Hand-over note, warehouse visit

The customer runs its own fleet and pays for every repair. It can no longer staff its night shift, so it wants a driverless reach truck that puts pallets into racking and fetches them. We would build about 200 a year. It should be a middle-priced machine.

**The load.** 1,600 kg with its centre 600 mm from the fork face. Pallets are 1,000 mm wide and 1,200 mm deep, entered from the narrow side, and many stand on the floor. Pallets in the rack may be 40 mm out of line either way, and the truck must correct for that.

**The building.**
- The forks must reach 6.3 m. Doorways on the route are 3.9 m high.
- Aisles are 3.2 m wide. That must cover a turn with a pallet, with 0.2 m to spare. The truck itself may be 1.4 m wide.
- Ramps reach 4 %, and floor joints stand up to 5 mm proud. The building is dry and indoors.
- A goods lift limits the empty truck to 4 t.

**The work.** At least 1.3 m/s when travelling, and no more than 65 s from floor to full height with a full load.

**What it must fit.** The customer stocks fork arms to ISO 2328 class 2A and owns 48 V chargers. One mechanic must be able to change a battery from the side of the truck, without a crane.

**People.** Pickers walk the same aisles. The truck must see them on all sides, stop if it touches anything, and meet the standard for driverless trucks (ISO 3691-4). With a full load at full height it must pass the 4 % stacking tilt test.

**Repairs.** Their own workshop does them with hand tools. They asked for wearing parts in ordinary trade sizes, and for nothing that has to be cut out to be replaced.

## Design

**A pallet that does not fit between the legs**

Each wheel leg takes 196 mm of width, and the contact edges stand 28 mm proud on each flank. Straddling a 1,000 mm pallet would need 1,000 + 392 + 56 = 1,448 mm, which is over the limit before any clearance. The legs therefore stand 808 mm apart, and pallets are picked up ahead of them. A reach of 600 mm brings the fork face 9 mm past the leg tips. The pallet is then lifted over the legs and drawn in.

The worst case is full load, reached out. The load's centre is then 769 mm ahead of the load wheels: 1,600 × 9.81 × 0.769 = 12.1 kN m of tipping moment.

**Moving the mast, not the forks**

A scissor between mast and forks would leave the mast standing. It would also put the load at least 1,471 mm ahead of the rails' centre, or 23.1 kN m. If the whole mast travels, the distance stays at 871 mm and the moment at 13.7 kN m. At this height bending decides, so the mast rides on a welded carriage with four rollers in the legs' channels.

One cylinder of bore 50 moves it. Its 30 mm rod buckles at about 48 kN when fully out (π²EI/1,312²), against 35 kN of push at the relief valve. That margin of 1.4 is too thin, so the push side has its own relief at 70 bar: 13.7 kN, or 3.5 times.

**Three stages under the doorway**

With rollers 950 mm apart, a two-stage mast that fills 3.9 m has a stroke of about 2,620 mm and lifts 5.2 m. That is too low. Three stages give 2,580 mm of free lift plus 2 × 2,190 mm, so the blade tops reach 7.01 m from a closed height of 3.47 m.

The rails are S355 channel, 165 × 44 mm and 15.9 mm thick. Two of them share the load's moment: 13.7 kN m / (2 × 133,500 mm³) = 51 MPa. Bronze pads in the roller stubs take side thrust and can be reset as they wear.

Lift order comes from piston area, with no extra valve:
- The free-lift cylinder, bore 70, carries twice 1,890 kg: 37.1 kN / 3,848 mm² = 96 bar.
- The two main cylinders, bore 45, carry 2 × 2,190 + 310 kg: 46 kN / 3,181 mm² = 145 bar.

The free lift therefore moves first. The relief valve opens at 180 bar.

The mast tilts on two trunnions 950 mm up. A cylinder of bore 63 works 795 mm below them and gives 30 kN m against the load's 13.7. Side shift is ±50 mm on two ground shafts, with 23.5 kN available against an estimated 14.6 kN if the bushes run dry.

**One driven wheel, and something to lean on**

A central wheel that turns through ±90 degrees lets the truck turn about the middle of its load axle. The traction motor stands upright on a fixed plate and only the gearbox below it swivels, so the motor's leads never twist.

- Traction: with about 5,040 kg in all, a 4 % ramp and 2 % of rolling resistance take 0.06 × 49.4 = 3.0 kN. The wheel gives 650 N m / 0.165 m = 3.9 kN.
- Steering: rubbing on the spot takes about 0.8 × 22.1 kN × 0.14 m / 4 = 620 N m. The geared motor, at 269:1 in all, gives 900.

On three wheels alone the raised truck would tip sideways at an estimated 7 %, with nothing to catch it, so a castor runs on each side. Fixed castors would lift the drive wheel at every 5 mm joint. Mine are sprung: 861 N at the spring puts 861 × 45 / 75 = 517 N on the floor. After 10 mm of travel they meet a stop and carry that corner. Shims follow the drive tyre's wear.

**Oil and leads to a mast that travels**

The mast needs five hoses and two cables. A free loop long enough for 600 mm of reach would sag when the carriage is home. A folding two-link arm grips every line in split combs instead, so the lines bend only at its pivots. Above, the lines that go on to the inner frame and the forks run over pulleys beside or above the chain sheaves.

The cylinders take about 12.4 l, mostly 2 × 3.5 l for the main lift and 5.0 l for the free lift. The tank is filled with 25 l.

**Seeing people, and stopping**

A lidar on a hoop above the cabinet finds the way. Two corner scanners look out through a slot between hood and bumper, one scanner sits in each leg tip, and a camera watches ahead of the nose. Contact edges follow the bumper as far as the load wheels, and shorter ones on the side plates go on past these to the leg tips. Stop devices reach the safety controller on two channels each. It drops two contactors in series, the brake and the valve coils.

The battery is lithium iron phosphate, 48 V and 300 Ah. It stands on six rollers, and its plug pulls out by hand.

**Plate, channel and few tools**

At 200 a year press dies do not pay. The frame is laser-, plasma- or flame-cut plate and sawn channel, welded, with bores machined only where something turns or locates. Pins and stubs are turned. The hood is vacuum-formed ABS, which needs a single-sided mould and gentle draft. The tank is rotation-moulded. Motors, cylinders, gearbox, slewing bearing, wheel bearings, mast rollers, forks and nearly all electronics are bought.

**Putting it together, and taking it apart**

The chassis is welded and painted first and gets its wheels and castors. The drive unit is built on its plate and lowered in, followed by pump, controllers and tank. The carriage rolls in from the leg tips and bolted stops shut the channels. The mast is built aside and craned on. Battery, hood, cabinet and hoop come last.

For service, a load wheel comes out after one screw and its axle. The drive tyre and its rim are held by five screws.

**Check against the brief**

- Payload 1,600 kg at 600 mm: not shown yet. The sums above leave out the flanges under the rollers, the welds and fatigue; these must be worked out, and a load test must confirm it.
- Fork height 6.3 m: met, 7.01 m.
- Doorway 3.9 m: met, 3.47 m with the mast closed and the forks low.
- Width 1.4 m: met, 1,256 mm over the contact edges.
- Aisle 3.2 m: met. 1,702 mm to the bumper corner, 917 to the pallet corner and 200 to spare make 2.82 m.
- Speed 1.3 m/s: met with the drive end leading, 1.5 m/s; missed forks first, where the controller holds it to 0.3 m/s for stability. Its routes must therefore let it turn drive end first, which the customer has yet to confirm.
- Full height in 65 s: met. 2,580 / 130 + 4,380 / 120 = 56 s.
- Ramps of 4 %: met with the mast drawn in. Laden and reached out, the drive wheel has too little grip, so the truck then creeps on level floor only.
- Joints of 5 mm: not shown. The joint, 3 mm of tyre wear and 2 mm of roll use up the castor's 10 mm just before a shim is due to come out, and the drive tyre's squash comes on top. On a ramp's crest with a worn tyre, a castor may roll on its stop and unload the drive wheel. Thinner shims or more travel must prevent both.
- Pallets 40 mm out of line: met for the stroke, 50 mm, but only above the legs; lower down the truck must steer. How it measures the offset must be worked out.
- Empty mass 4 t: to be weighed. I began from 3,010 kg; the pieces now add up to about 3,440.
- Class 2A forks: met for the hooks, but a stock arm lacks the pocket and groove for the tip sensor, and a seat for the touch switch asked for below. The fork maker must mill all three into the stock arms.
- 48 V chargers: the voltage is met; whether they suit a lithium battery is to be tested.
- Battery change: to be tried. At 3 % rolling resistance, 240 kg takes about 70 N. It needs a roller table 515 mm high, not in the model yet.
- Night shift: not shown. The battery holds 48 × 300 = 14.4 kWh; the shift's use must be worked out from the customer's pallet count.
- Tilt test at 4 %: missed with the mast upright, to be tested with it leaning back. I estimate 5.2 % with the mast held 1 degree back, but only 4.0 % upright, and 0.3 points less with a tall load. Above the free lift the controller therefore holds that tilt. Ballast at the drive end, to be worked out within the 560 kg left to 4 t, must also bring the upright truck with a tall load above 4 %, even with the mast set forward to clear edges and larger scanners at the leg tips.
- Seeing people on all sides: to be tested with the scanners' fields set.
- Stopping at a touch: the edges start a stop at the nose and along the flanks, but too late at 1.5 m/s: laden, the brake's 7.0 kN (80 × 14.5 / 0.165) needs 0.8 m, and they are 44 mm deep. The scanners must slow the truck first. Missed at the leg tips and at the forks. The bumper ends short of the load wheels and would leave the last 349 mm of each flank bare, so an edge 345 mm long is glued to each side plate there. Leg tips and forks have no contact edge, so sensors must stop the truck first. Edges must cover the leg tips too, with the mast set further forward on its carriage so that the fork face still clears the tips, and the fork tips need touch switches. A pallet aboard covers those switches, and sensors alone must then stop the truck.
- ISO 3691-4: missed so far. It asks for safety-rated detection of people, and the four scanners are plain obstacle scanners. Safety-rated ones must take their place, in a larger slot and leg tips, at a higher price. The model below has none of the changes still asked for here; scanners, touch stops at leg tips and forks, and ballast hold up its release. The rest is to be tested.
- Wearing parts in trade sizes: met for the wheel and sheave bearings. The 132.6 mm mast roller, both tyre sizes and the sprung castor must be confirmed with a supplier, and the bronze pads and bushes are our own parts. Shafts and trunnions are 50 mm, as our inch bar of 50.8 mm would enter no trade bush; one of 50 × 60 mm fits once it is cut to 25 mm and drilled for grease. The pads we stock.
- Hand-tool repairs: met for castors and hoses, missed for load tyres, mast rollers and thrust pads. The wheels come off with hand tools, but a new load tyre must be pressed on to its hub. Mast rollers and their thrust pads can be changed only with the frame out of its rails, and the stubs are welded in: a damaged one must be cut out, so they must be made to bolt in. We therefore stock load wheels complete, with the tyre pressed on; would the customer accept craning out a frame for rollers and pads?
- Price: not costed.

Two weak spots remain. Plain channel leaves the raised mast soft sideways, an estimated 21 mm per kN. Its sway must be worked out, and the rungs deepened if need be. The cabinet's thin side may yield at about 58 N on the fully open door, barely above a hand's 55 N; it needs a backing plate at the hinges.

design.py (build123d, millimetres) builds the pieces and their assembly, and ends with product, the parts list, where each made piece names the folder of its shop programs. Its other words: bodies: what moves as one, the first standing still; joins: how the copies of a body hold; joints: a tree, each at 0 in the pose drawn; stops: copies that meet at the end of a range; loops: pins that close a linkage; couples: gears, screws, belts and cables; rolls: how it runs on the floor; springs: their two ends; cables: drawn only; order: each copy with the way it comes from, and how far; show: about six seconds of the product at work; along: threaded on before the wire is fixed; carries: the load of its use; yearly: how many are made in a year; spec: the ratings, loads, sizes and flows of such a product; drives: what moves each axis; tools: tool points with their payload; unit: two parts of one bought reducer or screw; tolerances: datums, sizes and fits that matter, by piece. Part 1 of 7:

FILE: design.py
"""Driverless reach truck, 1600 kg at 600 mm, with a three-stage mast. x across, y toward the fork tips, z up."""

import functools
import math
from collections import namedtuple

from build123d import *


X, Y, Z, NX, NY, NZ = (1, 0, 0), (0, 1, 0), (0, 0, 1), (-1, 0, 0), (0, -1, 0), (0, 0, -1)
ORIGIN = (0, 0, 0)
SIDES = (1, -1)  # of a pair, copy 1 is on the right and copy 2 on the left
CUT = Mode.SUBTRACT
Bore = namedtuple("Bore", "at along d depth kind sink fine")
PITCH = {3: 0.5, 4: 0.7, 5: 0.8, 6: 1, 8: 1.25, 10: 1.5, 12: 1.75, 16: 2, 20: 2.5}


def sin(angle):
    return math.sin(math.radians(angle))


def cos(angle):
    return math.cos(math.radians(angle))


def tan(angle):
    return math.tan(math.radians(angle))


def holes(kind, d, depth, points, along=Z, sink=0, fine=0):
    """Machined holes: "drilled", "reamed", "bored", "tapped" right through, or "blind" (tapped to that depth); fine is a pitch other than the coarse one."""
    return [Bore((*p, 0)[:3], along, d, depth, kind, sink, fine) for p in points]


def seats(d, t, points):
    """Bored H7 through a plate from its top, with a lead-in."""
    return holes("bored", d, t, [(*p, t) for p in points], NZ, d + 1.6)


def ring(pitch_d, count, start=0):
    return [(pitch_d / 2 * cos(start + 360 * k / count), pitch_d / 2 * sin(start + 360 * k / count)) for k in range(count)]


def grid(dx, dy, centre=(0, 0)):
    """The corners of a rectangle, or two points if one side is 0."""
    return [(centre[0] + i * dx / 2, centre[1] + j * dy / 2) for i in (SIDES if dx else [0]) for j in (SIDES if dy else [0])]


def both_halves(half):
    """An outline that is symmetric about x = 0, from its right half."""
    return half + [(-p[0], *p[1:]) for p in reversed(half)]


def oblong(x0, x1, y0, y1, r=0):
    return [(x, y, r) for x, y in ((x0, y0), (x1, y0), (x1, y1), (x0, y1))]


# ---------------------------------------------------------------- sizes

# Stock: the shop keeps inch bar and plate
INCH = 25.4
T3, T5, T6, T8, T10, T13, T19, T25, T32, T51 = 3.04, 4.76, 6.35, 7.94, 9.53, 12.7, 19.05, 25.4, 31.75, 50.8
TUBE_WALL = 3
WELD_PLAY = 0.4  # a side, between welded cheeks

# Body
HALF, REAR_Y = 600, 515
BODY_EDGE = [(85, 187), (99, 490), (164, 1265, 85), (REAR_Y, 1321)]  # where the hood meets the side plate

# Hood
HOOD_WALL, HOOD_DRAFT, HOOD_SEAM = 4.4, 1.3, 2
HOOD_Z0, HOOD_Z1, FLANK_X = 204, 1396, 590
NOSE_Y, NOSE_Z, NOSE_CROWN, NOSE_LEAN = -208, 520, 2400, 2550
ROOF_R, ROOF_CREST, SHOULDER = 4100, 620, (530, 48)
HOOD_CORNER, HOOD_BROW, HOOD_SLOPE, BADGE_SLOPE, HOOD_BLEND, BADGE_BLEND = 70, 40, 18, 22, 30, 14
SCOOP_Z, SCOOP_RUN_OUT, SCOOP_TILT, SCOOP = 780, 1400, 1.1, both_halves([(290, -215, 105), (205, 310, 105)])
BADGE_Z, BADGE_RISE, PLAQUE = 1085, 9, 2
BADGE = both_halves([(110, -80), (298, 27), (314, 78), (140, 78), (104, 46)])
BADGE_RIM = both_halves([(114, -104, 40), (292, 8, 40), (312, 78, 36), (146, 104, 36), (106, 74)])
TRIM = both_halves([(421, 314), (295, 505, 25)])
VENT_DEPTH, VENT_SLOPE, VENT_POCKET = 6, 13, [(-260, 615), (72, 635, 45), (88, 935, 45), (-260, 935)]
VENT_Y, VENT_Z, VENT_PITCH, VENT_LEAN, VENT_COUNT = -2, 704, 41, 2, 5
VENT_LENGTH, VENT_WIDTH, VENT_SLANT, VENT_R = 96, 21, 7, 5
VENTS = [(VENT_Y + k * VENT_LEAN, VENT_Z + k * VENT_PITCH) for k in range(VENT_COUNT)]
SCANNER_NOTCH = (-110, -42, 244)
POST_X, POST_W, POST_D = 490, 4 * INCH, 3 * INCH
POST_Y = REAR_Y - T19 - POST_D
POST_NOTCH = (POST_X - POST_W - 4, POST_X + 4, POST_Y - 4)
HOOD_SCREWS, HOOD_SCREW_HOLE = [(68, 298), (112, 900), (372, 1312)], 8
HOOD_OFFCUT = [(BODY_EDGE[0][0] - HOOD_SEAM, HOOD_Z0 - 8), *[(p[0] - HOOD_SEAM, p[1] + HOOD_SEAM, *p[2:]) for p in BODY_EDGE[1:3]], (REAR_Y + 20, BODY_EDGE[3][1] + 3 + HOOD_SEAM),
               (REAR_Y + 20, HOOD_Z0 - 8)]

# Straightened mast channel for legs and mast; its rollers have 0.75 of play in the track, which is greased and left unpainted
RAIL_D, RAIL_W, RAIL_T, RAIL_GAP = 6.5 * INCH, 1.75 * INCH, 0.625 * INCH, 3
ROLLER_D, ROLLER_W, ROLLER_BORE, ROLLER_RACE, SIDE_PLAY = 132.6, 26, 55, 84, 0.2
SPIGOT_D, SPIGOT_L, SPIGOT_BEVEL, STUB_COLLAR = 45, 12, 6, 3.5  # the bevel gives the plug weld a groove 10 deep
SPIGOT = [(SPIGOT_D / 2 - 0.1 - SPIGOT_BEVEL, -SPIGOT_L), (SPIGOT_D / 2 - 0.1, SPIGOT_BEVEL - SPIGOT_L), (SPIGOT_D / 2 - 0.1, 0)]


def shaft(d, z0, z1, low=0.5, high=0.5):
    """A diameter's profile with lead-in chamfers; negative ones open a bore."""
    r = d / 2
    return ([(r - low, z0), (r, z0 + abs(low))] if low else [(r, z0)]) + ([(r, z1 - abs(high)), (r - high, z1)] if high else [(r, z1)])


def sleeve(outer, inner, length):
    return shaft(outer, 0, length), shaft(inner, 0, length, -0.5, -0.5)


ROLLER_STUB = SPIGOT + shaft(68, 0, STUB_COLLAR, 0, 0) + shaft(ROLLER_BORE + 0.02, STUB_COLLAR, STUB_COLLAR + 20, 0, 1)

# Side thrust, up to 2.2 kN, goes through greased bronze pads M20 x 1.5: a wide one in each roller stub, which bridges the plug welds, and plain ones at the heads of the outer and middle rails.
# Each is screwed up to the facing web from behind, eased by the play, and held by threadlocker
THRUST_D, THRUST_PITCH, THRUST_L, THRUST_RUN_OUT, THRUST_KEY, HEAD_PLAY = 20, 1.5, 45, 6.5, 10, 0.5
THRUST_PAD = shaft(52, 0, 4, 1.5, 0) + shaft(THRUST_D, 4, THRUST_L, 0, 1)
HEAD_PAD = shaft(17.5, 0, THRUST_RUN_OUT, 0.5, 0) + shaft(THRUST_D, THRUST_RUN_OUT + 1, THRUST_L, 0, 1)
THRUST_SOCKET = holes("drilled", THRUST_KEY, THRUST_KEY, [(0, 0, THRUST_L)], NZ)
STUB_HOLES = holes("tapped", THRUST_D, ROLLER_STUB[-1][1] + SPIGOT_L, [(0, 0, -SPIGOT_L)], fine=THRUST_PITCH)

# Chassis
INNER = HALF - T19
SILL_Z, LEG_TIP, LEG_X, LEG_Z = 74, 1600, 404 + RAIL_W, 178
FLOOR_Z, LEG_TOP_Z = SILL_Z + T51, LEG_Z + RAIL_D / 2
LOAD_Y, LOAD_R, LOAD_W, CHEEK_Y, ARCH_Z, ARCH_R = 1440, 142.5, 100, 1275, 334, 162
LOAD_X, AXLE_D = (LEG_X + INNER) / 2, 40
BAY_Y0, BAY_Y1, BAY_Z0, BAY_Z1 = 208, 406, 464, 1200  # the battery's opening
BAY_Y = (BAY_Y0 + BAY_Y1) / 2
BULKHEAD_Y, TOP_DECK_Z, DECK_Z, WELL = 204, 1225, 470, 190
FACE_Y, WALL_Y = BULKHEAD_Y - T32, REAR_Y - T19
WALL_OUT_Y = WALL_Y + T10
SIDE_PLATE = [*BODY_EDGE, (REAR_Y, 395, 260), (LEG_TIP, 325, 170), (LEG_TIP, SILL_Z), (CHEEK_Y - 20, SILL_Z), (CHEEK_Y - 20, BODY_EDGE[0][1], 10)]
LIFTING_HOLE = (36, [(379, 1258)])
ARCH_SCREW = (1343, 328)
SIDE_PLATE_HOLES = holes("drilled", 9, T19, [(LOAD_Y, LOAD_R)]) + holes("tapped", 6, T19, [ARCH_SCREW])
SILL_TOP, SLOT_X = 162, 550  # between sill and hood a slot runs round the truck, this far in at the sides: the corner scanners look along it
WHEEL_ARCH = [(LEG_TIP - 1, 120), (LEG_TIP - 1, ARCH_Z), (1330, ARCH_Z), (1250, LEG_TOP_Z + 5)]
WHEEL_CHEEK = [(CHEEK_Y, SILL_Z), (LEG_TIP - 1 - T6, SILL_Z), (LEG_TIP - 1 - T6, ARCH_Z - T6, ARCH_R), (1375, ARCH_Z - T6 - 1), (CHEEK_Y, 275)]
CHEEK_HOLES = seats(AXLE_D, T13, [(LOAD_Y, LOAD_R)])
LEG_END = LEG_TIP - 66  # the channels end behind the fork scanners
LEG_LENGTH = LEG_END - BULKHEAD_Y
CROWN_Y, SKIRT_R, SKIRT_ANGLE, SKIRT_SEAM = NOSE_Y + NOSE_CROWN, NOSE_CROWN - 20, 12, 0.08
WHEEL_GUARD_H, WHEEL_GUARD_ANGLE = 52, 3.5  # a guard on the skirt shuts the slot only before the drive wheel; the two scan fields meet at the bumper
FLOOR = [(WELL - 20, -200), (480, -200), (500, -134), (545, -114), (572, -81), (INNER, -46), (INNER, CHEEK_Y), (LEG_X, CHEEK_Y), (LEG_X, BULKHEAD_Y - 4, 4), (WELL + 10, BULKHEAD_Y - 4),
         (WELL + 10, -45), (WELL - 20, -85)]
CASTOR_X, CASTOR_Y, CASTOR_WELL = 385, 65, 200  # a castor swivels in a well of each floor plate, beside the drive wheel
WEIGHT_T, WEIGHT_X, WEIGHT_TOP = 6 * INCH, -WELL - 5, 415  # two blocks of 120 and 63 kg, opposite the pump; they reach over the left castor's bracket
WEIGHT_FOOT_X, WEIGHT_NOTCH_Z = -CASTOR_X + CASTOR_WELL / 2 + 10, 177
WEIGHT_FOOT = [(WEIGHT_FOOT_X, WEIGHT_NOTCH_Z, 10), (WEIGHT_FOOT_X, FLOOR_Z, 10), (WEIGHT_X, FLOOR_Z, 10), (WEIGHT_X, WEIGHT_TOP, 10)]
WEIGHT = [*WEIGHT_FOOT, (-230, WEIGHT_TOP, 10), (-250, 435, 10), (-575, 435, 10), (-575, 215, 10), (-540, WEIGHT_NOTCH_Z, 10)]
NOSE_WEIGHT = [*WEIGHT_FOOT, (-400, WEIGHT_TOP, 10), (-400, WEIGHT_NOTCH_Z, 10)]
BUMPER_W, BUMPER_Z, BUMPER_END, BUMPER_BEND, BUMPER_GRIP = 1.25 * INCH, 146, 1235, 100, 65
BUMPER_X, BUMPER_R = INNER + BUMPER_W / 2, SKIRT_R + BUMPER_W / 2
BUMPER_SWEEP = math.degrees(math.asin((BUMPER_X - BUMPER_BEND) / math.hypot(BUMPER_R - BUMPER_BEND, BUMPER_GRIP)) - math.atan(BUMPER_GRIP / (BUMPER_R - BUMPER_BEND)))
BUMPER_Y = CROWN_Y - (BUMPER_R - BUMPER_BEND) * cos(BUMPER_SWEEP) + BUMPER_GRIP * sin(BUMPER_SWEEP)
EDGE_W, EDGE_H, EDGE_OUT, EDGE_JOINT = 44, 28, 9, 505
WHEEL_EDGE_W, WHEEL_EDGE_L = BUMPER_X + EDGE_OUT + EDGE_W / 2 - HALF, LEG_TIP - CHEEK_Y + 20  # on the side plate, flush with the other edges
BUMPER_SCREW_Y = 45
BUMPER_HOLES = [h for s in SIDES for h in holes("tapped", 6, TUBE_WALL, [(s * (BUMPER_X + BUMPER_W / 2), BUMPER_SCREW_Y)], (-s, 0, 0))]


def bumper_moves(start_y, out=0):
    corner = (90 - BUMPER_SWEEP, BUMPER_BEND + out)
    return [start_y - BUMPER_Y, corner, BUMPER_GRIP, (2 * BUMPER_SWEEP, BUMPER_R + out), BUMPER_GRIP, corner, start_y - BUMPER_Y]


# Battery
BED_H, BED_PITCH, BATTERY_X, GUIDE_H, KEEPER_H = 46, 168, HALF - T13, 80, 72
BATTERY_D, BATTERY_Z, BATTERY_H, BATTERY_EAR = 190, 515, 610, 58
BED_ROLLER_D, BED_ROLLER_L, BED_AXLE_D, BED_AXLE_L, BED_ROLLER_PITCH, BED_ROLLER_COUNT = 40, 140, 12, 195, 216, 6
BED_ROLLER_X, BED_ROLLER_Z = [BED_ROLLER_PITCH * (k - (BED_ROLLER_COUNT - 1) / 2) for k in range(BED_ROLLER_COUNT)], BATTERY_Z - BED_ROLLER_D / 2
GUIDE_Y = (BULKHEAD_Y + T5, 2 * BAY_Y - BULKHEAD_Y)  # the guides stand 0.8 inside the openings, and lead the battery into the far one
BED_HOLES = [h for s in SIDES for h in holes("blind", 10, 26, [(s * BATTERY_X, BAY_Z0 + BED_H / 2, T19 / 2)], (-s, 0, 0))]
KEEPER_HOLES = holes("drilled", 11, T13, [(x, BED_H / 2, T13) for x, _ in grid(BED_PITCH, 0)], NZ, 22.5)

# Load wheels, on bearings 6308 (40 x 90 x 23)
HUB_D, WHEEL_BEARING = 210, (40, 90, 23)
WHEEL_SPACER = (INNER - LEG_X - 2 * T13 - LOAD_W) / 2 - WELD_PLAY
SEAT = shaft(WHEEL_BEARING[1] - 0.02, 0, WHEEL_BEARING[2], -1, 0) + [(39, WHEEL_BEARING[2])]
LOAD_HUB = shaft(HUB_D + 0.09, 0, LOAD_W, 2, 2), SEAT + [(r, LOAD_W - z) for r, z in reversed(SEAT)]  # knurled under the tyre
AXLE_L = INNER - LEG_X + RAIL_T - 1
LOAD_AXLE = shaft(AXLE_D - 0.03, 0, AXLE_L, 1, 1), None, holes("blind", 8, 18, [(0, 0, AXLE_L)], NZ)
END_SPACER, MID_SPACER = sleeve(50, AXLE_D + 0.2, WHEEL_SPACER), sleeve(50, AXLE_D + 0.2, LOAD_W - 2 * WHEEL_BEARING[2])

# Stabilising castors: a die spring presses each pair of wheels lightly onto the floor. When the truck leans, the rocker meets its stop and the castor carries that corner
CASTOR_R, CASTOR_W, CASTOR_GAP, CASTOR_TRAIL, CASTOR_HUB_D, CASTOR_AXLE_D, CASTOR_COLLAR = 50, 40, 30, 30, 70, 25, (36, 5)
CASTOR_DROOP, CASTOR_BUMP, ROCKER_L, ROCKER_W, ROCKER_H, ROCKER_NOSE, ROCKER_PIN_D, ROCKER_CHEEK = 1, 10, 75, 24, 36, 25, 14, 10
ROCKER_Y, ROCKER_TOP, ROCKER_SWING = CASTOR_TRAIL - ROCKER_L, CASTOR_R + ROCKER_H / 2, [math.degrees(math.asin(rise / ROCKER_L)) for rise in (-CASTOR_DROOP, CASTOR_BUMP)]
CASTOR_PLATE, CASTOR_PLATE_T, CASTOR_BOLTS, CASTOR_PILOT, CASTOR_RACE = oblong(-85, 85, -55, 55, 15), 10, grid(140, 80), (20, 15), (100, 120, 14)
CASTOR_SHIMS = 3  # they set its height; one comes out for each 3 that the drive tyre wears
CASTOR_H = FLOOR_Z + RAIL_W - RAIL_T - CASTOR_SHIMS * T3
CASTOR_PLATE_Z, CASTOR_HEAD_Z = CASTOR_H - CASTOR_PLATE_T, 2 * CASTOR_R + CASTOR_BUMP + 4
CASTOR_SPRING_D, CASTOR_SPRING_BORE, CASTOR_SPRING_L = 25, 12.5, 57  # ISO 10243 heavy, 25 x 64, as fitted
CASTOR_BRACKET = CASTOR_WELL, (holes("tapped", 10, RAIL_T, [(y, RAIL_T, CASTOR_WELL / 2 + x) for x, y in CASTOR_BOLTS], NY)
                               + holes("drilled", CASTOR_PILOT[0], RAIL_T, [(0, RAIL_T, CASTOR_WELL / 2)], NY, CASTOR_PILOT[0] + 2))

# Drive unit: 14.5:1 to the wheel, 46 x 117 / 20 = 269:1 to the steering
DRIVE_Y, DRIVE_R, DRIVE_W, RIM_R = 20, 165, 140, 130
GEARBOX_TOP, LAYSHAFT_X, HELICAL_RATIO, BEVEL_RATIO = 388, -105, 2.28, 6.36
MODULE, RING_TEETH, PINION_TEETH, GEAR_W, BACKLASH = 3, 117, 20, 30, 0.15
STEER_X = MODULE * (RING_TEETH + PINION_TEETH) / 2
SLEW_Z, PLATE_Z = GEARBOX_TOP + GEAR_W, DECK_Z + T25
WHEEL_BOLTS, GEAR_BOLTS, SLEW_BOLTS, MOTOR_BOLTS = ring(98, 5), ring(186, 6, 30), ring(264, 6, 30), ring(216, 4, 45)
DOWEL, DOWEL_ANGLE = (10, 40), 60
STEER_BOLTS, PLATE_BOLTS, SLEW_DOWELS = grid(88, 88), grid(432, 246), ring(264, 2, DOWEL_ANGLE)
STEER_SWITCH_X, INDEX_D, INDEX_STEP = -153, 18, 15
INDEX_HOLES = [(STEER_SWITCH_X * cos(a), STEER_SWITCH_X * sin(a)) for a in range(-90, 91, INDEX_STEP)]
MOTOR_PILOT, STEER_PILOT, GEAR_PILOT, MOTOR_KEY = 100, 60, 150, 6
STEER_SHAFT, KEY_W, KEY_L, KEY_TO = 30, 8, 56, 18.3  # key DIN 6885, 8 x 7: 71 MPa on its flank at the rated torque
RING_BLANK = shaft(MODULE * (RING_TEETH + 2), 0, GEAR_W, 0, 0), shaft(GEAR_PILOT, 0, GEAR_W, -1, -1)
RING_HOLES = holes("drilled", 11, GEAR_W, GEAR_BOLTS) + holes("drilled", INDEX_D, GEAR_W, INDEX_HOLES)
PINION_W, PINION_L, PINION_HUB = GEAR_W + 2, 63, 50
PINION_BLANK = shaft(MODULE * (PINION_TEETH + 2), 0, PINION_W, 0, 0) + shaft(PINION_HUB, PINION_W, PINION_L, 0), shaft(STEER_SHAFT, 0, PINION_L, -0.5, -0.5)
DRIVE_PLATE = oblong(-238, 261, -150, 150, 20)
DRIVE_PLATE_HOLES = (holes("drilled", 17.5, T25, PLATE_BOLTS) + holes("drilled", 13.5, T25, SLEW_BOLTS) + holes("tapped", 10, T25, MOTOR_BOLTS)
                     + holes("tapped", 8, T25, [(STEER_X + x, y) for x, y in STEER_BOLTS]) + holes("tapped", 12, T25, [(STEER_SWITCH_X, 0)], fine=1))
DRIVE_PLATE_HOLES += seats(MOTOR_PILOT, T25, [(0, 0)]) + seats(STEER_PILOT, T25, [(STEER_X, 0)])
# Two dowels centre the slewing bearing under the motor: the first sits in a bored hole, the second is pressed into the ring through a slot that points at the first
DOWEL_HOLES = holes("bored", DOWEL[0], T25, [(*p, T25) for p in SLEW_DOWELS], NZ)
DOWEL_SLOT_L, DOWEL_SLOT_W = DOWEL[0] + 2, DOWEL[0] + 0.06
DOWEL_SLOT_FLANKS = [(SLEW_DOWELS[1][0] + x, SLEW_DOWELS[1][1] + y) for x, y in ring(DOWEL_SLOT_W, 2, DOWEL_ANGLE + 90)]

# Hydraulic supply
PUMP_X, PUMP_Y, PUMP_STAND, PUMP_STAND_H, MOUNT_H, PUMP_BOLTS = 410, 50, 224, 160, 30, grid(146, 146)
PUMP_Z = DECK_Z + PUMP_STAND_H + MOUNT_H
PUMP_STAND_HOLES = holes("tapped", 8, T8, [(*p, PUMP_STAND_H) for p in PUMP_BOLTS], NZ)
# The tank is filled with 25 l, of which the cylinders take 12.4: at full lift the oil stands 195 high, 115 over the suction bore and 135 over the return
TANK_X, TANK_W, TANK_D, TANK_H, TANK_R, TANK_WALL = -390, 280, 270, 430, 25, 5
BAFFLE_W, BAFFLE_H, BAFFLE_BLEND, RETURN_END = 24, 115, 10, 60  # a ridge in its floor parts the return from the suction
TANK_Y, TANK_TOP, STRAP_Z, STRAP_PITCH = FACE_Y - TANK_D / 2, DECK_Z + TANK_H, 760, TANK_W + 56
STRAP_T, STRAP_W, STRAP_R, STRAP_FOOT = 3, 1.5 * INCH, 6, 36
PAD_T, PAD_GAP = 12, 8  # the strap squeezes its foam pad by a third
STRAP_SIDE = [STRAP_FOOT, (90, STRAP_R), TANK_D + PAD_GAP - TANK_R - STRAP_R - STRAP_T / 2, (-90, TANK_R + STRAP_T / 2)]
STRAP = (-STRAP_T / 2, (TANK_W + STRAP_T) / 2 + STRAP_R + STRAP_FOOT, 0), STRAP_SIDE + [TANK_W - 2 * TANK_R] + STRAP_SIDE[::-1], STRAP_T, STRAP_W
STRAP_HOLES = holes("drilled", 9, STRAP_T, grid(0, STRAP_PITCH), NX)
NECKS = FILTER_AT, FILLER_AT, SUCTION_AT = (-75, 10, TANK_H), (50, -60, TANK_H), (TANK_W / 2, -72, 70)
NECK_THREAD, NECK_H, SEAL_T, SEAL_GAP = 42, 22, 2, 1.6  # M42 x 2; the flat seals are squeezed by a fifth
NECK_TOP = NECK_H + SEAL_GAP
TANK_HOLES = holes("drilled", 50, 8, NECKS[:2], NZ) + holes("drilled", 50, 8, [SUCTION_AT], NX)
TAIL_HEXAGON, TAIL_L, BARB_H, BARB_PITCH, SUCTION_BORE, SUCTION_D, CLIP_W, CLIP_Z = 12, 40, 0.7, 10, 25, 35, 12, (3, 21)
CUFF_L = TAIL_L + 4
VALVE_X, VALVE_Z, VALVE_W, VALVE_H, VALVE_D, VALVE_PITCH = 485, 316, 180, 140, 70, 156

# Power electrics on the bulkhead: centre (x, z) and screw pitch
COOLER_Z, COOLER_BOLTS = 1095, grid(624, 180)
TRACTION_X, PUMP_CONTROL_X, STEER_CONTROL_X = -25, 190, -220
CONTROL_BOLTS, SMALL_CONTROL_BOLTS = grid(180, 150), grid(110, 150)
CONTROL_SCREWS = [(cx + x, z) for cx, bolts in ((TRACTION_X, CONTROL_BOLTS), (PUMP_CONTROL_X, CONTROL_BOLTS), (STEER_CONTROL_X, SMALL_CONTROL_BOLTS)) for x, z in bolts]
COOLER_HOLES = holes("tapped", 6, T10, CONTROL_SCREWS) + holes("drilled", 9, T10, COOLER_BOLTS)
UNIT_Z, UNIT_PITCH = 1090, 110
CONTACTORS, FUSE_AT, FUSE_BLOCK_AT = [(462, UNIT_Z), (380, UNIT_Z)], (540, UNIT_Z), (540, 945)
CONVERTER_AT, RELAY_AT, FUSE_BOX_AT, PRECHARGE_AT = (-485, UNIT_Z), (-367, UNIT_Z), (-160, 860), (190, 860)
FUSE_BOX_WAYS = {way: (30 * (k // 2) - 60, 26 * SIDES[k % 2])
                 for k, way in enumerate(("feed", "scanners", "relay", "trunk", "bus", "fan", "coil 1", "coil 2", "precharge", "limit switches"))}
UNIT_SCREWS = [p for centre in (*CONTACTORS, FUSE_AT, FUSE_BLOCK_AT, CONVERTER_AT, RELAY_AT, FUSE_BOX_AT, PRECHARGE_AT) for p in grid(0, UNIT_PITCH, centre)]
ISOLATOR_AT, ISOLATOR_D, ISOLATOR_L, ISOLATOR_FLANGE, ISOLATOR_BOLTS, ISOLATOR_STUDS = (535, 1285), 62, 70, 5, grid(60, 60), grid(32, 0)
ISOLATOR_SCREWS = [(ISOLATOR_AT[0] + x, ISOLATOR_AT[1] + z) for x, z in ISOLATOR_BOLTS]
# The battery's plug lies in the bay, on the rear wall. It is pulled through a hand hole, without tools, and rides out on the battery's lid
CONNECTOR, CONNECTOR_AT, CONNECTOR_LAP, POLE_X, POLE_H, POLE_PITCH = (108, 70, 33), (358, 1145), 33, 120, 40, 35  # SB350 housings
HAND_HOLE, DECK_WAYS = oblong(345, 545, 1080, 1210, 30), [(180, 468), (130, 468)]
CONNECTOR_BOLTS = grid(28.6, 0, (70, 0))
REAR_WALL_HOLES = holes("tapped", 6, T10, ISOLATOR_SCREWS + [(CONNECTOR_AT[0] - x, CONNECTOR_AT[1]) for x, _ in CONNECTOR_BOLTS])
FAN_X, FAN_Y, FAN_Z, FAN_BOLTS = 532, 10, 790, grid(105, 105)  # 120 mm fan
FAN_HOLES = holes("tapped", 4, T6, [(FAN_Y + y, FAN_Z + z) for y, z in FAN_BOLTS])
SCANNER_X, SCANNER_Y, SCANNER_Z, SCANNER_W, SCANNER_BOLTS = 547, -66, 220, 60, grid(40, 0)
SCANNER_BACK, SCANNER_FEET = SCANNER_Y + SCANNER_W / 2 + T5, grid(64, 0, (458, -60))
SCANNER_STAND = [(408, FLOOR_Z), (510, FLOOR_Z), (510, 204, 5), (577, 204, 5), (577, 236, 5), (465, 236, 10), (465, 160, 10), (408, 160, 5)]  # its leg stands inboard, out of the field
# A scanner lies sunk in each leg's tip, ahead of the load wheel's tread and beside the pallet, and looks over that wheel's track 105 above the floor
FORK_SCANNER_W, FORK_SCANNER_BOLTS = 50, (10, 30)
FORK_SCANNER = (430, LEG_TIP - 5 - FORK_SCANNER_W / 2, 120)
TAB_X, TAB_Y, TAB_W = 423, FORK_SCANNER[1] - FORK_SCANNER_W / 2, 32
TAB_BOLTS = grid(0, 22, (TAB_X, TAB_Y - 40))
TIP_NOTCH, CHEEK_WAY, LEG_WAY = (86, 163), (1330, 270), (524, 140)
WIRE_PITCH, REACH_WIRE, REACH_WIRE_WAY, FREE_WIRE = 84, (388, 370), (356, 418), (-130, 770)
MAST_WIRE, MAST_WIRE_H, MAST_WIRE_OFF = (-150, 602), 118, -16  # 260 of its 3000 are out with the mast down, 2450 with it up
# Limit switches M12 x 1, 2 off their targets: reached home, main lift down, and mast between upright and 2 degrees back
LIMIT_D, LIMIT_L, LIMIT_GAP, HOME_SWITCH, DOWN_SWITCH, DOWN_TAB_Y, UPRIGHT_SWITCH = 12, 65, 2, (388, 190), (110, 99), 630, (615, 400)
JUNCTION_AT, JUNCTION_D = (322, 345), 34

# Hoses and cables cross to the reach carriage on a folding arm. Five split combs grip each line (height, diameter): on the bulkhead, the two links and the carriage.
# The lines bend only over the arm's three pivots, so that they keep their length and have no slack to sag
LOOP_X, ARM_Y, LOOP_R, LOOP_SLOT, COMB_X, COMB_W, COMB_BOLTS = 288, 300, 68, (280, 420), 60, 55, grid(0, 100, (42, 350))
LOOP_LINES = {"tilt out": (296, 11), "tilt in": (316, 11), "lift": (336, 16), "shift out": (356, 11), "shift in": (376, 11), "mast cable": (393, 8), "safety cable": (408, 7)}
LOOP_Y, COMB_TOP = ARM_Y + 2 * LOOP_R, LOOP_SLOT[1] + 12
ARM_Z, ARM_W, ARM_LUG_L, ARM_BUSH, ARM_FLANGE = 259, 50, 76, (20, 23, 11.5), (30, 1.5)
SHOULDER_AT, ELBOW_AT, WRIST_AT = ARM_PIVOTS = (268, BULKHEAD_Y + ARM_LUG_L), (-350, ARM_Y + LOOP_R), (-10, LOOP_Y)
LINK_Z, KNEE_X, ARM_COMBS = ARM_Z + ARM_FLANGE[1], ELBOW_AT[0] + LOOP_R, [(150, ARM_Y), (-230, ARM_Y), (-230, LOOP_Y)]
ARM_SEATS = [(*p, z) for p, z in zip(ARM_PIVOTS, (ARM_Z, LINK_Z, LINK_Z))]  # the forearm is thinner than the arm by a bush's flange
ARM_PIN_L = ARM_BUSH[2] + 4.2
ARM_PIN = shaft(ARM_BUSH[0] - 0.05, 0, ARM_PIN_L - 4, 1, 0) + shaft(ARM_FLANGE[0], ARM_PIN_L - 4, ARM_PIN_L, 0, 1)
ARM_PIN_HOLES, ARM_LUG_HOLES = holes("tapped", 10, ARM_PIN_L, [(0, 0)]), holes("drilled", 10.5, T13, [(0, 0)], sink=22.5)
HOSE_ARM_HOLES, FOREARM_HOLES = [holes("reamed", ARM_BUSH[1], t, pivots, sink=ARM_BUSH[1] + 2) for t, pivots in ((T10, ARM_PIVOTS[:1]), (T8, ARM_PIVOTS[1:]))]
COMB_SCREWS = [(s * x, z) for s in SIDES for x, z in COMB_BOLTS]
COMB_BRACKET_HOLES = holes("tapped", 6, T10, [(LOOP_Y + y, z) for y, z in COMB_SCREWS])
COMB_FRAME_HOLES = holes("tapped", 6, T6, COMB_SCREWS)

# Reach and tilt
REACH, REACH_X, REACH_Z, REACH_BARREL, REACH_WAY = 600, 222, 165, 660, 76
REACH_PORTS, REACH_PORT_X, TRANSFER_X, TRANSFER_D, TRANSFER_BORE = (38, 78), 56, 42, 10, 7  # a pipe 10 x 1.5 leads from the second port to the gland
PIPE_WAY = oblong(REACH_X, REACH_X + TRANSFER_X + 20, REACH_Z - 20, REACH_Z + 20, 10)
CARRIAGE_X, CROSS_Y, TAIL_Y, CARRIAGE_Z = LEG_X - RAIL_W - RAIL_GAP - T25, 512, 225, 105
REACH_Y0, REACH_Y1 = -141, CROSS_Y + T25 + 34  # the cylinder's two pins
TAIL_TOP, TAIL_RIB_Z, TAIL_RIB_D = 240, (100, 222), 120  # two ribs make the tail tie a channel: 40 MPa and 0.2 of give under the rated load, 106 MPa at the relief
REACH_ROLLERS = [(285, LEG_Z), (815, LEG_Z)]
BUFFER_L, REACH_STOP_H, REACH_STOP_L, REACH_STOP_PITCH = 15, 3 * INCH, 38, 40
REACH_STOP_Y = REACH_ROLLERS[1][0] + REACH + ROLLER_D / 2 + 1 + BUFFER_L  # its buffer stands 1 beyond the stroke's end
REACH_STOP_BOLTS = grid(0, REACH_STOP_PITCH, (REACH_STOP_Y + REACH_STOP_L / 2, LEG_Z))
REACH_STOP_HOLES = holes("blind", 6, 12, [(0, 0)]) + holes("drilled", 13.5, T25, [(-T25 / 2, z - LEG_Z, y - REACH_STOP_Y) for y, z in REACH_STOP_BOLTS], X, 27)
MAST_Y, PIVOT_Z, BLOCK_W, BLOCK_H, BLOCK_PITCH = 738, 950, 130, 90, 96
TILT, TILT_Z, TILT_Y0, TILT_Y1, PIN_D, EYE_W = (-2, 4), PIVOT_Z - 795, 285, 575, 20, 32
BLOCK_Z = PIVOT_Z - BLOCK_H / 2
HORN_Y, HORN_H, SEAT_END, SEAT_RELIEF, BLOCK_BEVEL = MAST_Y + BLOCK_W / 2, 20, MAST_Y - 67, 5, 4  # the load presses each pivot block against a horn with 11 kN
CARRIAGE_SIDE_HOLES = holes("drilled", SPIGOT_D, T25, REACH_ROLLERS) + holes("tapped", LIMIT_D, T25, [UPRIGHT_SWITCH], fine=1)
CROSS_PLATE_HOLES = holes("blind", 6, 12, [(*p, T25) for p in grid(0, UNIT_PITCH, JUNCTION_AT)], NZ)
SEAT_THREADS = holes("blind", 12, 24, [(y, BLOCK_Z, T25 / 2) for y, _ in grid(BLOCK_PITCH, 0, (MAST_Y, 0))], NY)
SHAFT_D, BUSH_D, BUSH_FLANGE, BUSH_L, GREASE_GROOVE = 50, 60, 5.2, T25 - 0.4, (T25 / 2 - 2, T25 / 2 + 2)  # not inch bar: trade bushes are 50 x 60
GROOVE_FLOORS = (BUSH_D / 2 - 1, SHAFT_D / 2 + 1)  # a bush has a grease groove outside and inside, and two holes between them


def grease_way(x, y, along, depth):
    """From a nipple M6 in a plate's edge to a bush."""
    return holes("blind", 6, 8, [(x, y, T25 / 2)], along) + holes("drilled", 4, depth, [(x, y, T25 / 2)], along)


BUSH = shaft(68, -BUSH_FLANGE, 0, 0.5, 0) + shaft(BUSH_D + 0.09, 0, BUSH_L, 0, 1), shaft(SHAFT_D + 0.2, -BUSH_FLANGE, BUSH_L, -0.5, -0.5)  # the bore closes 0.08 when pressed in
BUSH_HOLES = [h for s in SIDES for h in holes("drilled", 3, 5, [(s * BUSH_D / 2, 0, T25 / 2)], (-s, 0, 0))]
TRUNNION = SPIGOT + shaft(SHAFT_D, 0, 34, 0, 1)
BLOCK_HOLES = holes("drilled", 13.5, BLOCK_H, [(x, BLOCK_H / 2, T25 / 2) for x, _ in grid(BLOCK_PITCH, 0)], NY) + grease_way(0, BLOCK_H / 2, NY, 17) + seats(BUSH_D, T25, [(0, 0)])
LUG_X = EYE_W / 2 + WELD_PLAY
PIN_L = 2 * (LUG_X + T19)
TILT_PIN = shaft(30, -6, 0, 0.5, 0) + shaft(PIN_D - 0.04, 0, PIN_L, 0, 1), None, holes("blind", 10, 18, [(0, 0, PIN_L)], NZ)
LUG_HOLES = holes("reamed", PIN_D, T19, [(0, 0)])

DRIVE_GUARD_Y, DRIVE_GUARD_BOLTS = BULKHEAD_Y + T8, grid(2 * WELL + 40, 150, (0, 330))  # on its spacers the guard stands 9 clear of the gearbox at full lock
FLANGE_HOLES = holes("tapped", 6, T6, HOOD_SCREWS)
FLOOR_HOLES = holes("blind", 8, 14, SCANNER_FEET) + holes("blind", 8, 14, [(*p, T51) for p in SCANNER_FEET], NZ)  # in both faces, as the left plate is turned over
DRIVE_DECK_HOLES = holes("tapped", 16, T32, [(x, DRIVE_Y + y) for x, y in PLATE_BOLTS[:2]])
BULKHEAD_HOLES = (holes("blind", 8, 16, [(*p, T32) for p in [(x, COOLER_Z + z) for x, z in COOLER_BOLTS] + grid(VALVE_PITCH, 0, (VALVE_X, VALVE_Z)) + grid(STRAP_PITCH, 0, (TANK_X, STRAP_Z))], NZ)
                  + holes("blind", 6, 12, [(*p, T32) for p in UNIT_SCREWS], NZ)
                  + holes("blind", 6, 12, grid(0, WIRE_PITCH, REACH_WIRE) + DRIVE_GUARD_BOLTS + [(LOOP_X + x, z) for x, z in COMB_SCREWS])
                  + holes("tapped", LIMIT_D, T32, [HOME_SWITCH], fine=1) + holes("drilled", 16, T32, [REACH_WIRE_WAY, *both_halves([LEG_WAY])], sink=19))

# Mast: outer, middle and inner frame, and the fork carriage
MAST_X, MAST_TOP, MAIN_LIFT, FREE_LIFT, RAISED = 370, 3450, 2190, 2580, 90
MIDDLE_X, INNER_X, FORK_PLATE_X = (MAST_X - k * (RAIL_W + RAIL_GAP) for k in (1, 2, 3))
BACK_Y, FRONT_Y = MAST_Y - RAIL_D / 2, MAST_Y + RAIL_D / 2
MIDDLE_FOOT_Y = BACK_Y + 22
OUTER_Z, MIDDLE_Z, INNER_Z = 85, 109, 139  # where each frame's rails stand on its foot
MIDDLE_ROLLERS, INNER_ROLLERS, FORK_ROLLERS = (190, 1140), (220, 1140), (208 + RAISED, 565 + RAISED)
STOP_Z = FORK_ROLLERS[1] - RAISED + FREE_LIFT + ROLLER_D / 2 + 12  # the head of an M16 screw ends the free lift
HEAD_PLATE = [(450, 3470, 15), (690, 3465), (780, 3445), (783, 3385), (797, 3370), (797, 3290), (705, 3207), (496, 3207, 30), (496, 3290), (450, 3365)]
BEAM_Y, BEAM_Z0, BEAM_Z1, BEAM_EDGE, BEAM_BEND, BEAM_NOTCH = 500, 3215, 3372, 562, 15, (120, 3295)
TUBE_Y, TUBE_Z, TUBE_D, TUBE_X = 508, 2680, 3.5 * INCH, MAST_X + T19 + 6
TIE_EAR = [(TUBE_Y - 62, 2732, 56), (TUBE_Y - 62, 2636, 56), (690, 2560), (728, 2565), (700, 2783), (660, 2783)]
TIE_Y, LOWER_TIE_Z, TIE_H = 556, 1385, 3 * INCH
SADDLE_Z, SADDLE_EDGE, CLAMP_Z, CLAMP_W, CLAMP_H, CLAMP_PITCH, CLAMP_BEVEL = 2880, 566, 2970, 3 * INCH, 60, 56, 28
RAM_X, RAM_Y, RAM_D, RAM_TOP, RAM_ROD = 298, 600, 57, 3070, 36
SADDLE = [(400, 560, 20), (400, 710, 10), (MAST_X, 710), (MAST_X, BACK_Y), (329, BACK_Y), (329, 587), (308, SADDLE_EDGE)]
CLAMP_HOLES = holes("blind", 8, 12, [(CLAMP_W / 2, y, CLAMP_H / 2) for _, y in grid(0, CLAMP_PITCH)], NX) + seats(RAM_D + 0.2, CLAMP_H, [(0, 0)])
GUARD_Z, GUARD_H, GUARD_BOLTS = 2494, 52, grid(0, 28, (690, 2520))
HOSE_GUARD = [(MAST_X, 708), (MAST_X, 585), (340, 562), (195, 562)]
GUARD_HOLES = holes("drilled", 9, T6, [(MAST_X + T6, y, z - GUARD_Z) for y, z in GUARD_BOLTS], NX) + holes("drilled", 9, T6, [(215, HOSE_GUARD[-1][1] - T6, GUARD_H / 2)], Y)
LAMP_Y, LAMP_Z, TAB_Z = 700, 2000, 3032
RAIL_SCREWS, TIE_SCREWS = [(685, 3052), (719, 3091)], grid(35, 0, (716, 1447))  # on the right flank, for cable clips
LOWER_TIE_HOLES = holes("tapped", 6, T10, [(MAST_X + T10, y, z - LOWER_TIE_Z) for y, z in TIE_SCREWS], NX)
TOP_BAR_W, TOP_BAR_H, TOP_BAR_X = 1.5 * INCH, 3 * INCH, MAST_X + T25 + 4  # its ends stand through the head plates
TOP_BAR_AT = (BEAM_Y + T10 - TOP_BAR_W / 2, BEAM_Z1 + TOP_BAR_H / 2)
HEAD_Z, SOCKET_L, SHEAVE_X, SHEAVE_Y, SHEAVE_Z, SHEAVE_R, CHAIN_D = 3230, 120, 222, 591, 3360, 52, 13  # the sheaves' rims run 7 behind the inner rails
SHEAVE_BEARING, SHEAVE_W, SHEAVE_GAP, PULLEY_W, PULLEY_BORE = (30, 72, 30.2), 36, 3.9, 33, 38  # bearing 3306 (28 kN static against 21)
SHEAVE_OFF = SHEAVE_BEARING[2] / 2 + SHEAVE_GAP
CHEEK_X, SLEEVE_L = SHEAVE_X + SHEAVE_OFF, PULLEY_W + 23
SLEEVE_X = SHEAVE_X - SHEAVE_BEARING[2] / 2 - SLEEVE_L
HOSE_D, FREE_HOSE_D = 11, 14  # over the pulleys run thermoplastic mast hoses SAE 100R18, 210 bar, which bend to 45 or less
PULLEY_X, GROOVES, GROOVE_FOR = SLEEVE_X + 0.2, (9.5, 25), (FREE_HOSE_D, HOSE_D)
UNION_THREAD, HOSE_END_L, HOSE_END_Z = 16, 56, (8, -24)  # the hoses are joined at bulkhead unions 10L (ISO 8434-1) in the top beam
UNIONS_X, CABLE_WAY_X = (152, 186, -152), -186  # spread so that a spanner has 11 beside every hexagon
ANCHOR_Y, STRAND_Y = SHEAVE_Y - SHEAVE_R, SHEAVE_Y + SHEAVE_R
CHAIN_LUG_Y, CHAIN_LUG_Z = BACK_Y - 25, 566  # room for a spanner behind the inner rail
CHAIN_LUG_HOLES = holes("drilled", 16.5, T25, [(SHEAVE_X, CHAIN_LUG_Y)])
ANCHOR_RISE, ANCHOR_TOP = 35, 70  # each anchor takes up 20 of chain between its two nuts
BEAM_GUSSETS = (SHEAVE_X + 26, BEAM_NOTCH[0])  # one beside each anchor, and one as the cheek of the notch
TREAD, RIM = SHEAVE_R - CHAIN_D / 2, 57
SHEAVE = ([(RIM, 0), (RIM, 4), (TREAD, 4), (TREAD, SHEAVE_W - 4), (RIM, SHEAVE_W - 4), (RIM, SHEAVE_W)],
          shaft(64, 0, (SHEAVE_W - SHEAVE_BEARING[2]) / 2, 0, 0) + shaft(SHEAVE_BEARING[1] - 0.02, (SHEAVE_W - SHEAVE_BEARING[2]) / 2, SHEAVE_W, 0, -1))
PULLEY_RIM = SHEAVE_R + 3
HOSE_PULLEY = ([(PULLEY_RIM, 0), *[(r, z + side * (d + 1) / 2) for z, d in zip(GROOVES, GROOVE_FOR) for r, side in ((PULLEY_RIM, -1), (SHEAVE_R - d / 2, -1), (SHEAVE_R - d / 2, 1), (PULLEY_RIM, 1))],
                (PULLEY_RIM, PULLEY_W)], shaft(PULLEY_BORE, 0, PULLEY_W, -0.5, -0.5))
SHEAVE_CHEEK_HOLES = seats(SHEAVE_BEARING[0], T25, [(SHEAVE_Y, SHEAVE_Z)])
SHEAVE_PIN_L = CHEEK_X + T25 - SLEEVE_X
SHEAVE_PIN = shaft(37, -5, 0, 0.5, 0) + shaft(SHEAVE_BEARING[0] - 0.02, 0, SHEAVE_PIN_L, 0, 1), None, holes("blind", 10, 18, [(0, 0, SHEAVE_PIN_L)], NZ)
JOURNAL = PULLEY_W + 0.4
SHEAVE_SPACER = sleeve(37, 30.2, SHEAVE_GAP)
PULLEY_SLEEVE, PULLEY_SPACER = sleeve(PULLEY_BORE - 0.2, 30.2, JOURNAL), sleeve(43.5, 30.2, SLEEVE_L - JOURNAL)
BEAM_HOLES = holes("drilled", 16.5, T10, [(x, ANCHOR_Y, BEAM_Z0) for x in (SHEAVE_X, -SHEAVE_X, *UNIONS_X, CABLE_WAY_X)])
MIDDLE_TIE_Y, MIDDLE_TIE_Z, HEAD_EDGE, SOCKET_D = 578, 3105, BEAM_EDGE + 4, 2.25 * INCH
MIDDLE_TIE_X = RAM_X - math.sqrt((SOCKET_D / 2) ** 2 - (RAM_Y - MIDDLE_TIE_Y - T19) ** 2)  # its ends meet the rod sockets
# Rungs make ladders of both moving frames: at full lift the load gives 21 mm to 1 kN from the side. The middle frame's top rung stands behind the tie tube, the others lower down
RUNG_Y, RUNG_H, RUNG_SLANT, RUNG_ROOT_X, RUNG_Z = 581, 4 * INCH, 45, 290, (520, 830, 1140, 1690, 2660)
RUNG_ARM_L = (BACK_Y - RUNG_Y - T13) / sin(RUNG_SLANT)
RUNG_ARM_X = RUNG_ROOT_X - RUNG_ARM_L * cos(RUNG_SLANT)
RUNG_X = RUNG_ARM_X + 10
INNER_RUNG_H, INNER_RUNG_Z = 5 * INCH, (490, 1615)

INNER_RUNG = both_halves([(INNER_X - RAIL_W, BACK_Y + (RAIL_T + T10) / 2), (150, BACK_Y + (RAIL_T + T10) / 2), (78, 632)])
OUTER_PAD = (715, 3422)
MIDDLE_PADS = grid(92, 0, (MAST_Y, OUTER_PAD[1]))  # the head pads stand above the rollers' travel
STEADY_Z, STEADY_D, STEADY_BOLTS = 850, 25, (47, -47)
STEADY_HOLES = holes("drilled", 11, STEADY_D, [(x, BACK_Y - STEADY_D, T25 / 2) for x in STEADY_BOLTS], Y)

# Free lift
FREE_Y, FREE_D, FREE_TOP, FREE_EAR_Z = 697, 80, 1770, 1300
FREE_BORE = 70
CROSSHEAD_W, CROSSHEAD_D, CROSSHEAD_Z, CROSSHEAD_H, CROSS_PIN_Z = 2.75 * INCH, 2 * INCH, 1880, 260, 1985
FREE_X = CROSSHEAD_W / 2 + SHEAVE_OFF
CROSS_PIN_L = 2 * FREE_X + SHEAVE_BEARING[2]
CROSS_PIN = shaft(SHEAVE_BEARING[0] - 0.02, 0, CROSS_PIN_L, 1, 1), None, holes("blind", 10, 18, [(0, 0)]) + holes("blind", 10, 18, [(0, 0, CROSS_PIN_L)], NZ)
CROSSHEAD_HOLES = holes("blind", 20, 34, [(0, 0)]) + holes("bored", SHEAVE_BEARING[0], CROSSHEAD_W, [(CROSSHEAD_W / 2, 0, CROSS_PIN_Z - CROSSHEAD_Z)], NX, SHEAVE_BEARING[0] + 1.6)
TOP_PULLEY, TOP_PULLEY_X, HOSE_KEEPERS = (678, 2240), CROSSHEAD_W / 2 - PULLEY_W - 0.2, grid(100, 108, (663, 2242))
PULLEY_PLATE = [(650, 2080), (720, 2080), (720, 2150), (735, 2180), (725, 2240), (735, 2308, 15), (603, 2308, 15), (610, 2240), (602, 2175), (645, 2140)]
PULLEY_AXLE = (shaft(PULLEY_BORE - 0.2, 0, JOURNAL, 0.5, 0) + shaft(44, JOURNAL, CROSSHEAD_W - JOURNAL, 0, 0) + shaft(PULLEY_BORE - 0.2, CROSSHEAD_W - JOURNAL, CROSSHEAD_W, 0, 0.5),
               None, holes("drilled", 11, CROSSHEAD_W, [(0, 0)]))
OUTER_FOOT_HOLES = holes("drilled", 13.5, T25, grid(2 * RAM_X, 0, (0, RAM_Y)), sink=27) + holes("blind", 6, 12, [(*p, T25) for p in grid(WIRE_PITCH, 0, MAST_WIRE)], NZ)
INNER_FOOT_HOLES = holes("drilled", 13.5, T25, [(0, FREE_Y)], sink=27) + holes("blind", 6, 12, [(*p, T25) for p in grid(WIRE_PITCH, 0, FREE_WIRE)], NZ)
RAM_HEAD_HOLES = holes("drilled", 13.5, T25, [(RAM_X, RAM_Y)])
DOWN_TAB_HOLES = holes("tapped", LIMIT_D, T6, [DOWN_SWITCH], fine=1)
HEAD_PLATE_HOLES = holes("drilled", THRUST_D + 2, T25, [OUTER_PAD]) + holes("drilled", 9, T25, [(690, 3308)])
ANCHOR_PLATE_HOLES = holes("drilled", 16.5, T25, grid(2 * FREE_X, 0, (0, FREE_Y + SHEAVE_R)))

# Fork carriage and side shift; the fork bars are ISO 2328 class 2A (407 high, 16 lip, 76 above the blade's underside)
SHIFT, SHAFT_Y, SHAFT_Z, SHIFT_Z = 50, 872, (148 + RAISED, 460 + RAISED), 330 + RAISED
PLATE_X, SHIFT_LUG_X = FORK_PLATE_X - T25, FORK_PLATE_X + BUSH_FLANGE + SHIFT
ANCHOR_Z, SHIFT_BOLTS = 235 + RAISED, grid(0, 84, (SHAFT_Y, SHIFT_Z))
SHIFT_BORE, SHIFT_ROD = 50, 25  # draws 23.5 kN; under the rated load the bushes take 8.6 kN greased and 14.6 kN dry
SHIFT_NIPPLES = [(884, 100 + RAISED, 1), (884, 520 + RAISED, -1)]  # y, z, and whether the grease goes up or down
ROLLER_PLATE = [(y, z + RAISED, 5) for y, z in ((690, INNER_Z), (826, INNER_Z), (826, 100), (922, 100), (922, 520), (864, 520), (858, 599), (690, 599))]
ROLLER_PLATE_HOLES = holes("drilled", SPIGOT_D, T25, [(MAST_Y, z) for z in FORK_ROLLERS]) + holes("drilled", 30, T25, [(SHAFT_Y, SHIFT_Z)]) + holes("tapped", 10, T25, SHIFT_BOLTS)
ROLLER_PLATE_HOLES += [h for (y, z, s), centre in zip(SHIFT_NIPPLES, SHAFT_Z) for h in grease_way(y, z, (0, s, 0), abs(z - centre) - 26)]
ROLLER_PLATE_HOLES += seats(BUSH_D, T25, [(SHAFT_Y, z) for z in SHAFT_Z])
SHAFT_END = SHIFT_LUG_X + T25
SHAFT_HOLES = holes("blind", 12, 24, [(0, 0)]) + holes("blind", 12, 24, [(0, 0, 2 * SHAFT_END)], NZ)
SHIFT_LUG_HOLES = seats(SHAFT_D + 0.05, T25, [(SHAFT_Y, z) for z in SHAFT_Z]) + holes("drilled", 13.5, T25, [(SHAFT_Y, SHIFT_Z)])
FORK_X, FORK_W, FORK_T, FORK_L, FORK_Z = 240, 100, 45, 1150, 5 + RAISED
BAR_Y, BAR_T, BAR_H, BAR_X = 926, 1.5 * INCH, 3.25 * INCH, 395 - T19
LIP_W, LIP_H, LIP_SLOPE, LIP_R, LIP_STOCK, LIP_BEVEL, NOTCH_W, NOTCH_COUNT = 16, 13, 20, 0.12 * INCH, 1.25 * INCH, 5, 19, 7
NOTCHES = [BAR_X / 2 + (FORK_X - BAR_X / 2) * (k - NOTCH_COUNT // 2) for k in range(NOTCH_COUNT)]
BAR_Z0, BAR_Z1, FORK_Y = FORK_Z + 76, FORK_Z + 76 + 407, BAR_Y + BAR_T
BACKREST_X, BACKREST_Z0, BACKREST_Z1, BACKREST_T, BACKREST_D, BACKREST_R = BAR_X + T19, 512, 1205, 0.375 * INCH, 2.5 * INCH, 80
BACKREST_BOLTS, SLAT_X, SLAT_Z = (541, 631), (-300, -100, 100, 300), 800
BACKREST_LEG = BACKREST_Z1 - BACKREST_Z0 - BACKREST_T / 2 - BACKREST_R
BACKREST_MOVES = [BACKREST_LEG, (90, BACKREST_R), 2 * (BACKREST_X - BACKREST_R) + BACKREST_T, (90, BACKREST_R), BACKREST_LEG]
BACKREST_START = (BACKREST_X + BACKREST_T / 2, -BACKREST_Z0, 0)
BACKREST_HOLES = [h for s in SIDES for h in holes("drilled", 13.5, BACKREST_T, [(s * (BACKREST_X + BACKREST_T), -z, (BAR_T - BACKREST_D) / 2) for z in BACKREST_BOLTS], (-s, 0, 0))]
EYE_L, EYE_WIDTH, EYE_H, EYE_PITCH, EYE_BOLTS = 32, 30, 18, 16, (440, 480)
SIDE_EYE, HEEL_EYE = (424, 982, 408), (0, 988, FORK_Z + FORK_T + 19)  # all behind the forks' shanks: two see the load, and one 10 above the blades the pallet
SIDE_EYE_HOLES = holes("drilled", 5.5, T5, [(*p, SIDE_EYE[2]) for p in grid(EYE_PITCH, 2 * (SIDE_EYE[1] - BAR_Y) - BAR_T, (SIDE_EYE[0], BAR_Y + BAR_T / 2))], NZ)
HEEL_EYE_HOLES = holes("drilled", 5.5, T5, [(*p, HEEL_EYE[2]) for p in grid(EYE_PITCH, 0, HEEL_EYE)])
BAR_Z, END_Z0, END_Z1 = (BAR_Z1 - LIP_STOCK - BAR_H / 2, BAR_Z0 + LIP_STOCK + BAR_H / 2), BAR_Z0 + LIP_H, 655
END_BAR_HOLES = [h for kind, d, heights, sink in (("tapped", 12, BACKREST_BOLTS, 0), ("tapped", 8, EYE_BOLTS, 0), ("drilled", 13.5, BAR_Z, 27))
                 for h in holes(kind, d, T19, [(T19 / 2, 0, z - END_Z0) for z in heights], NX, sink)]

# Hoop and what it carries; places along the hoop are measured in its sloping plane from the posts' front edge
SLOPE, SHOE_Z, SHOE_L, HOOP_BOLTS = 26, 1668, 222, (-60, -170)
HOOP_PLANE = Plane(origin=(0, POST_Y, SHOE_Z), x_dir=X, z_dir=(0, sin(SLOPE), cos(SLOPE)))
POST_Z, POST_MID = TOP_DECK_Z + T13, (POST_X - POST_W / 2, POST_Y + POST_D / 2)
POST_L, LOOM_Z, LOOM_IN_Z = SHOE_Z - POST_D / 2 * tan(SLOPE) - POST_Z, 1590, 1275
LOOM_HOLE, GUSSET_BOLT = holes("drilled", 30, T5, [(0, POST_W / 2, z - POST_Z) for z in (LOOM_Z, LOOM_IN_Z)], NY), (POST_MID[1], 1548)
BOSS_D, BOSS_L, BOSS_HOLE, BOSS_SINK = 0.875 * INCH, 16, 22.5, 29  # threaded bosses are welded into chamfered holes of the thin tubes, and dressed flush
POST_HOLES = {s: holes("drilled", BOSS_HOLE, T5, [(0, s * POST_W / 2, GUSSET_BOLT[1] - POST_Z)], (0, -s, 0), BOSS_SINK) for s in SIDES}
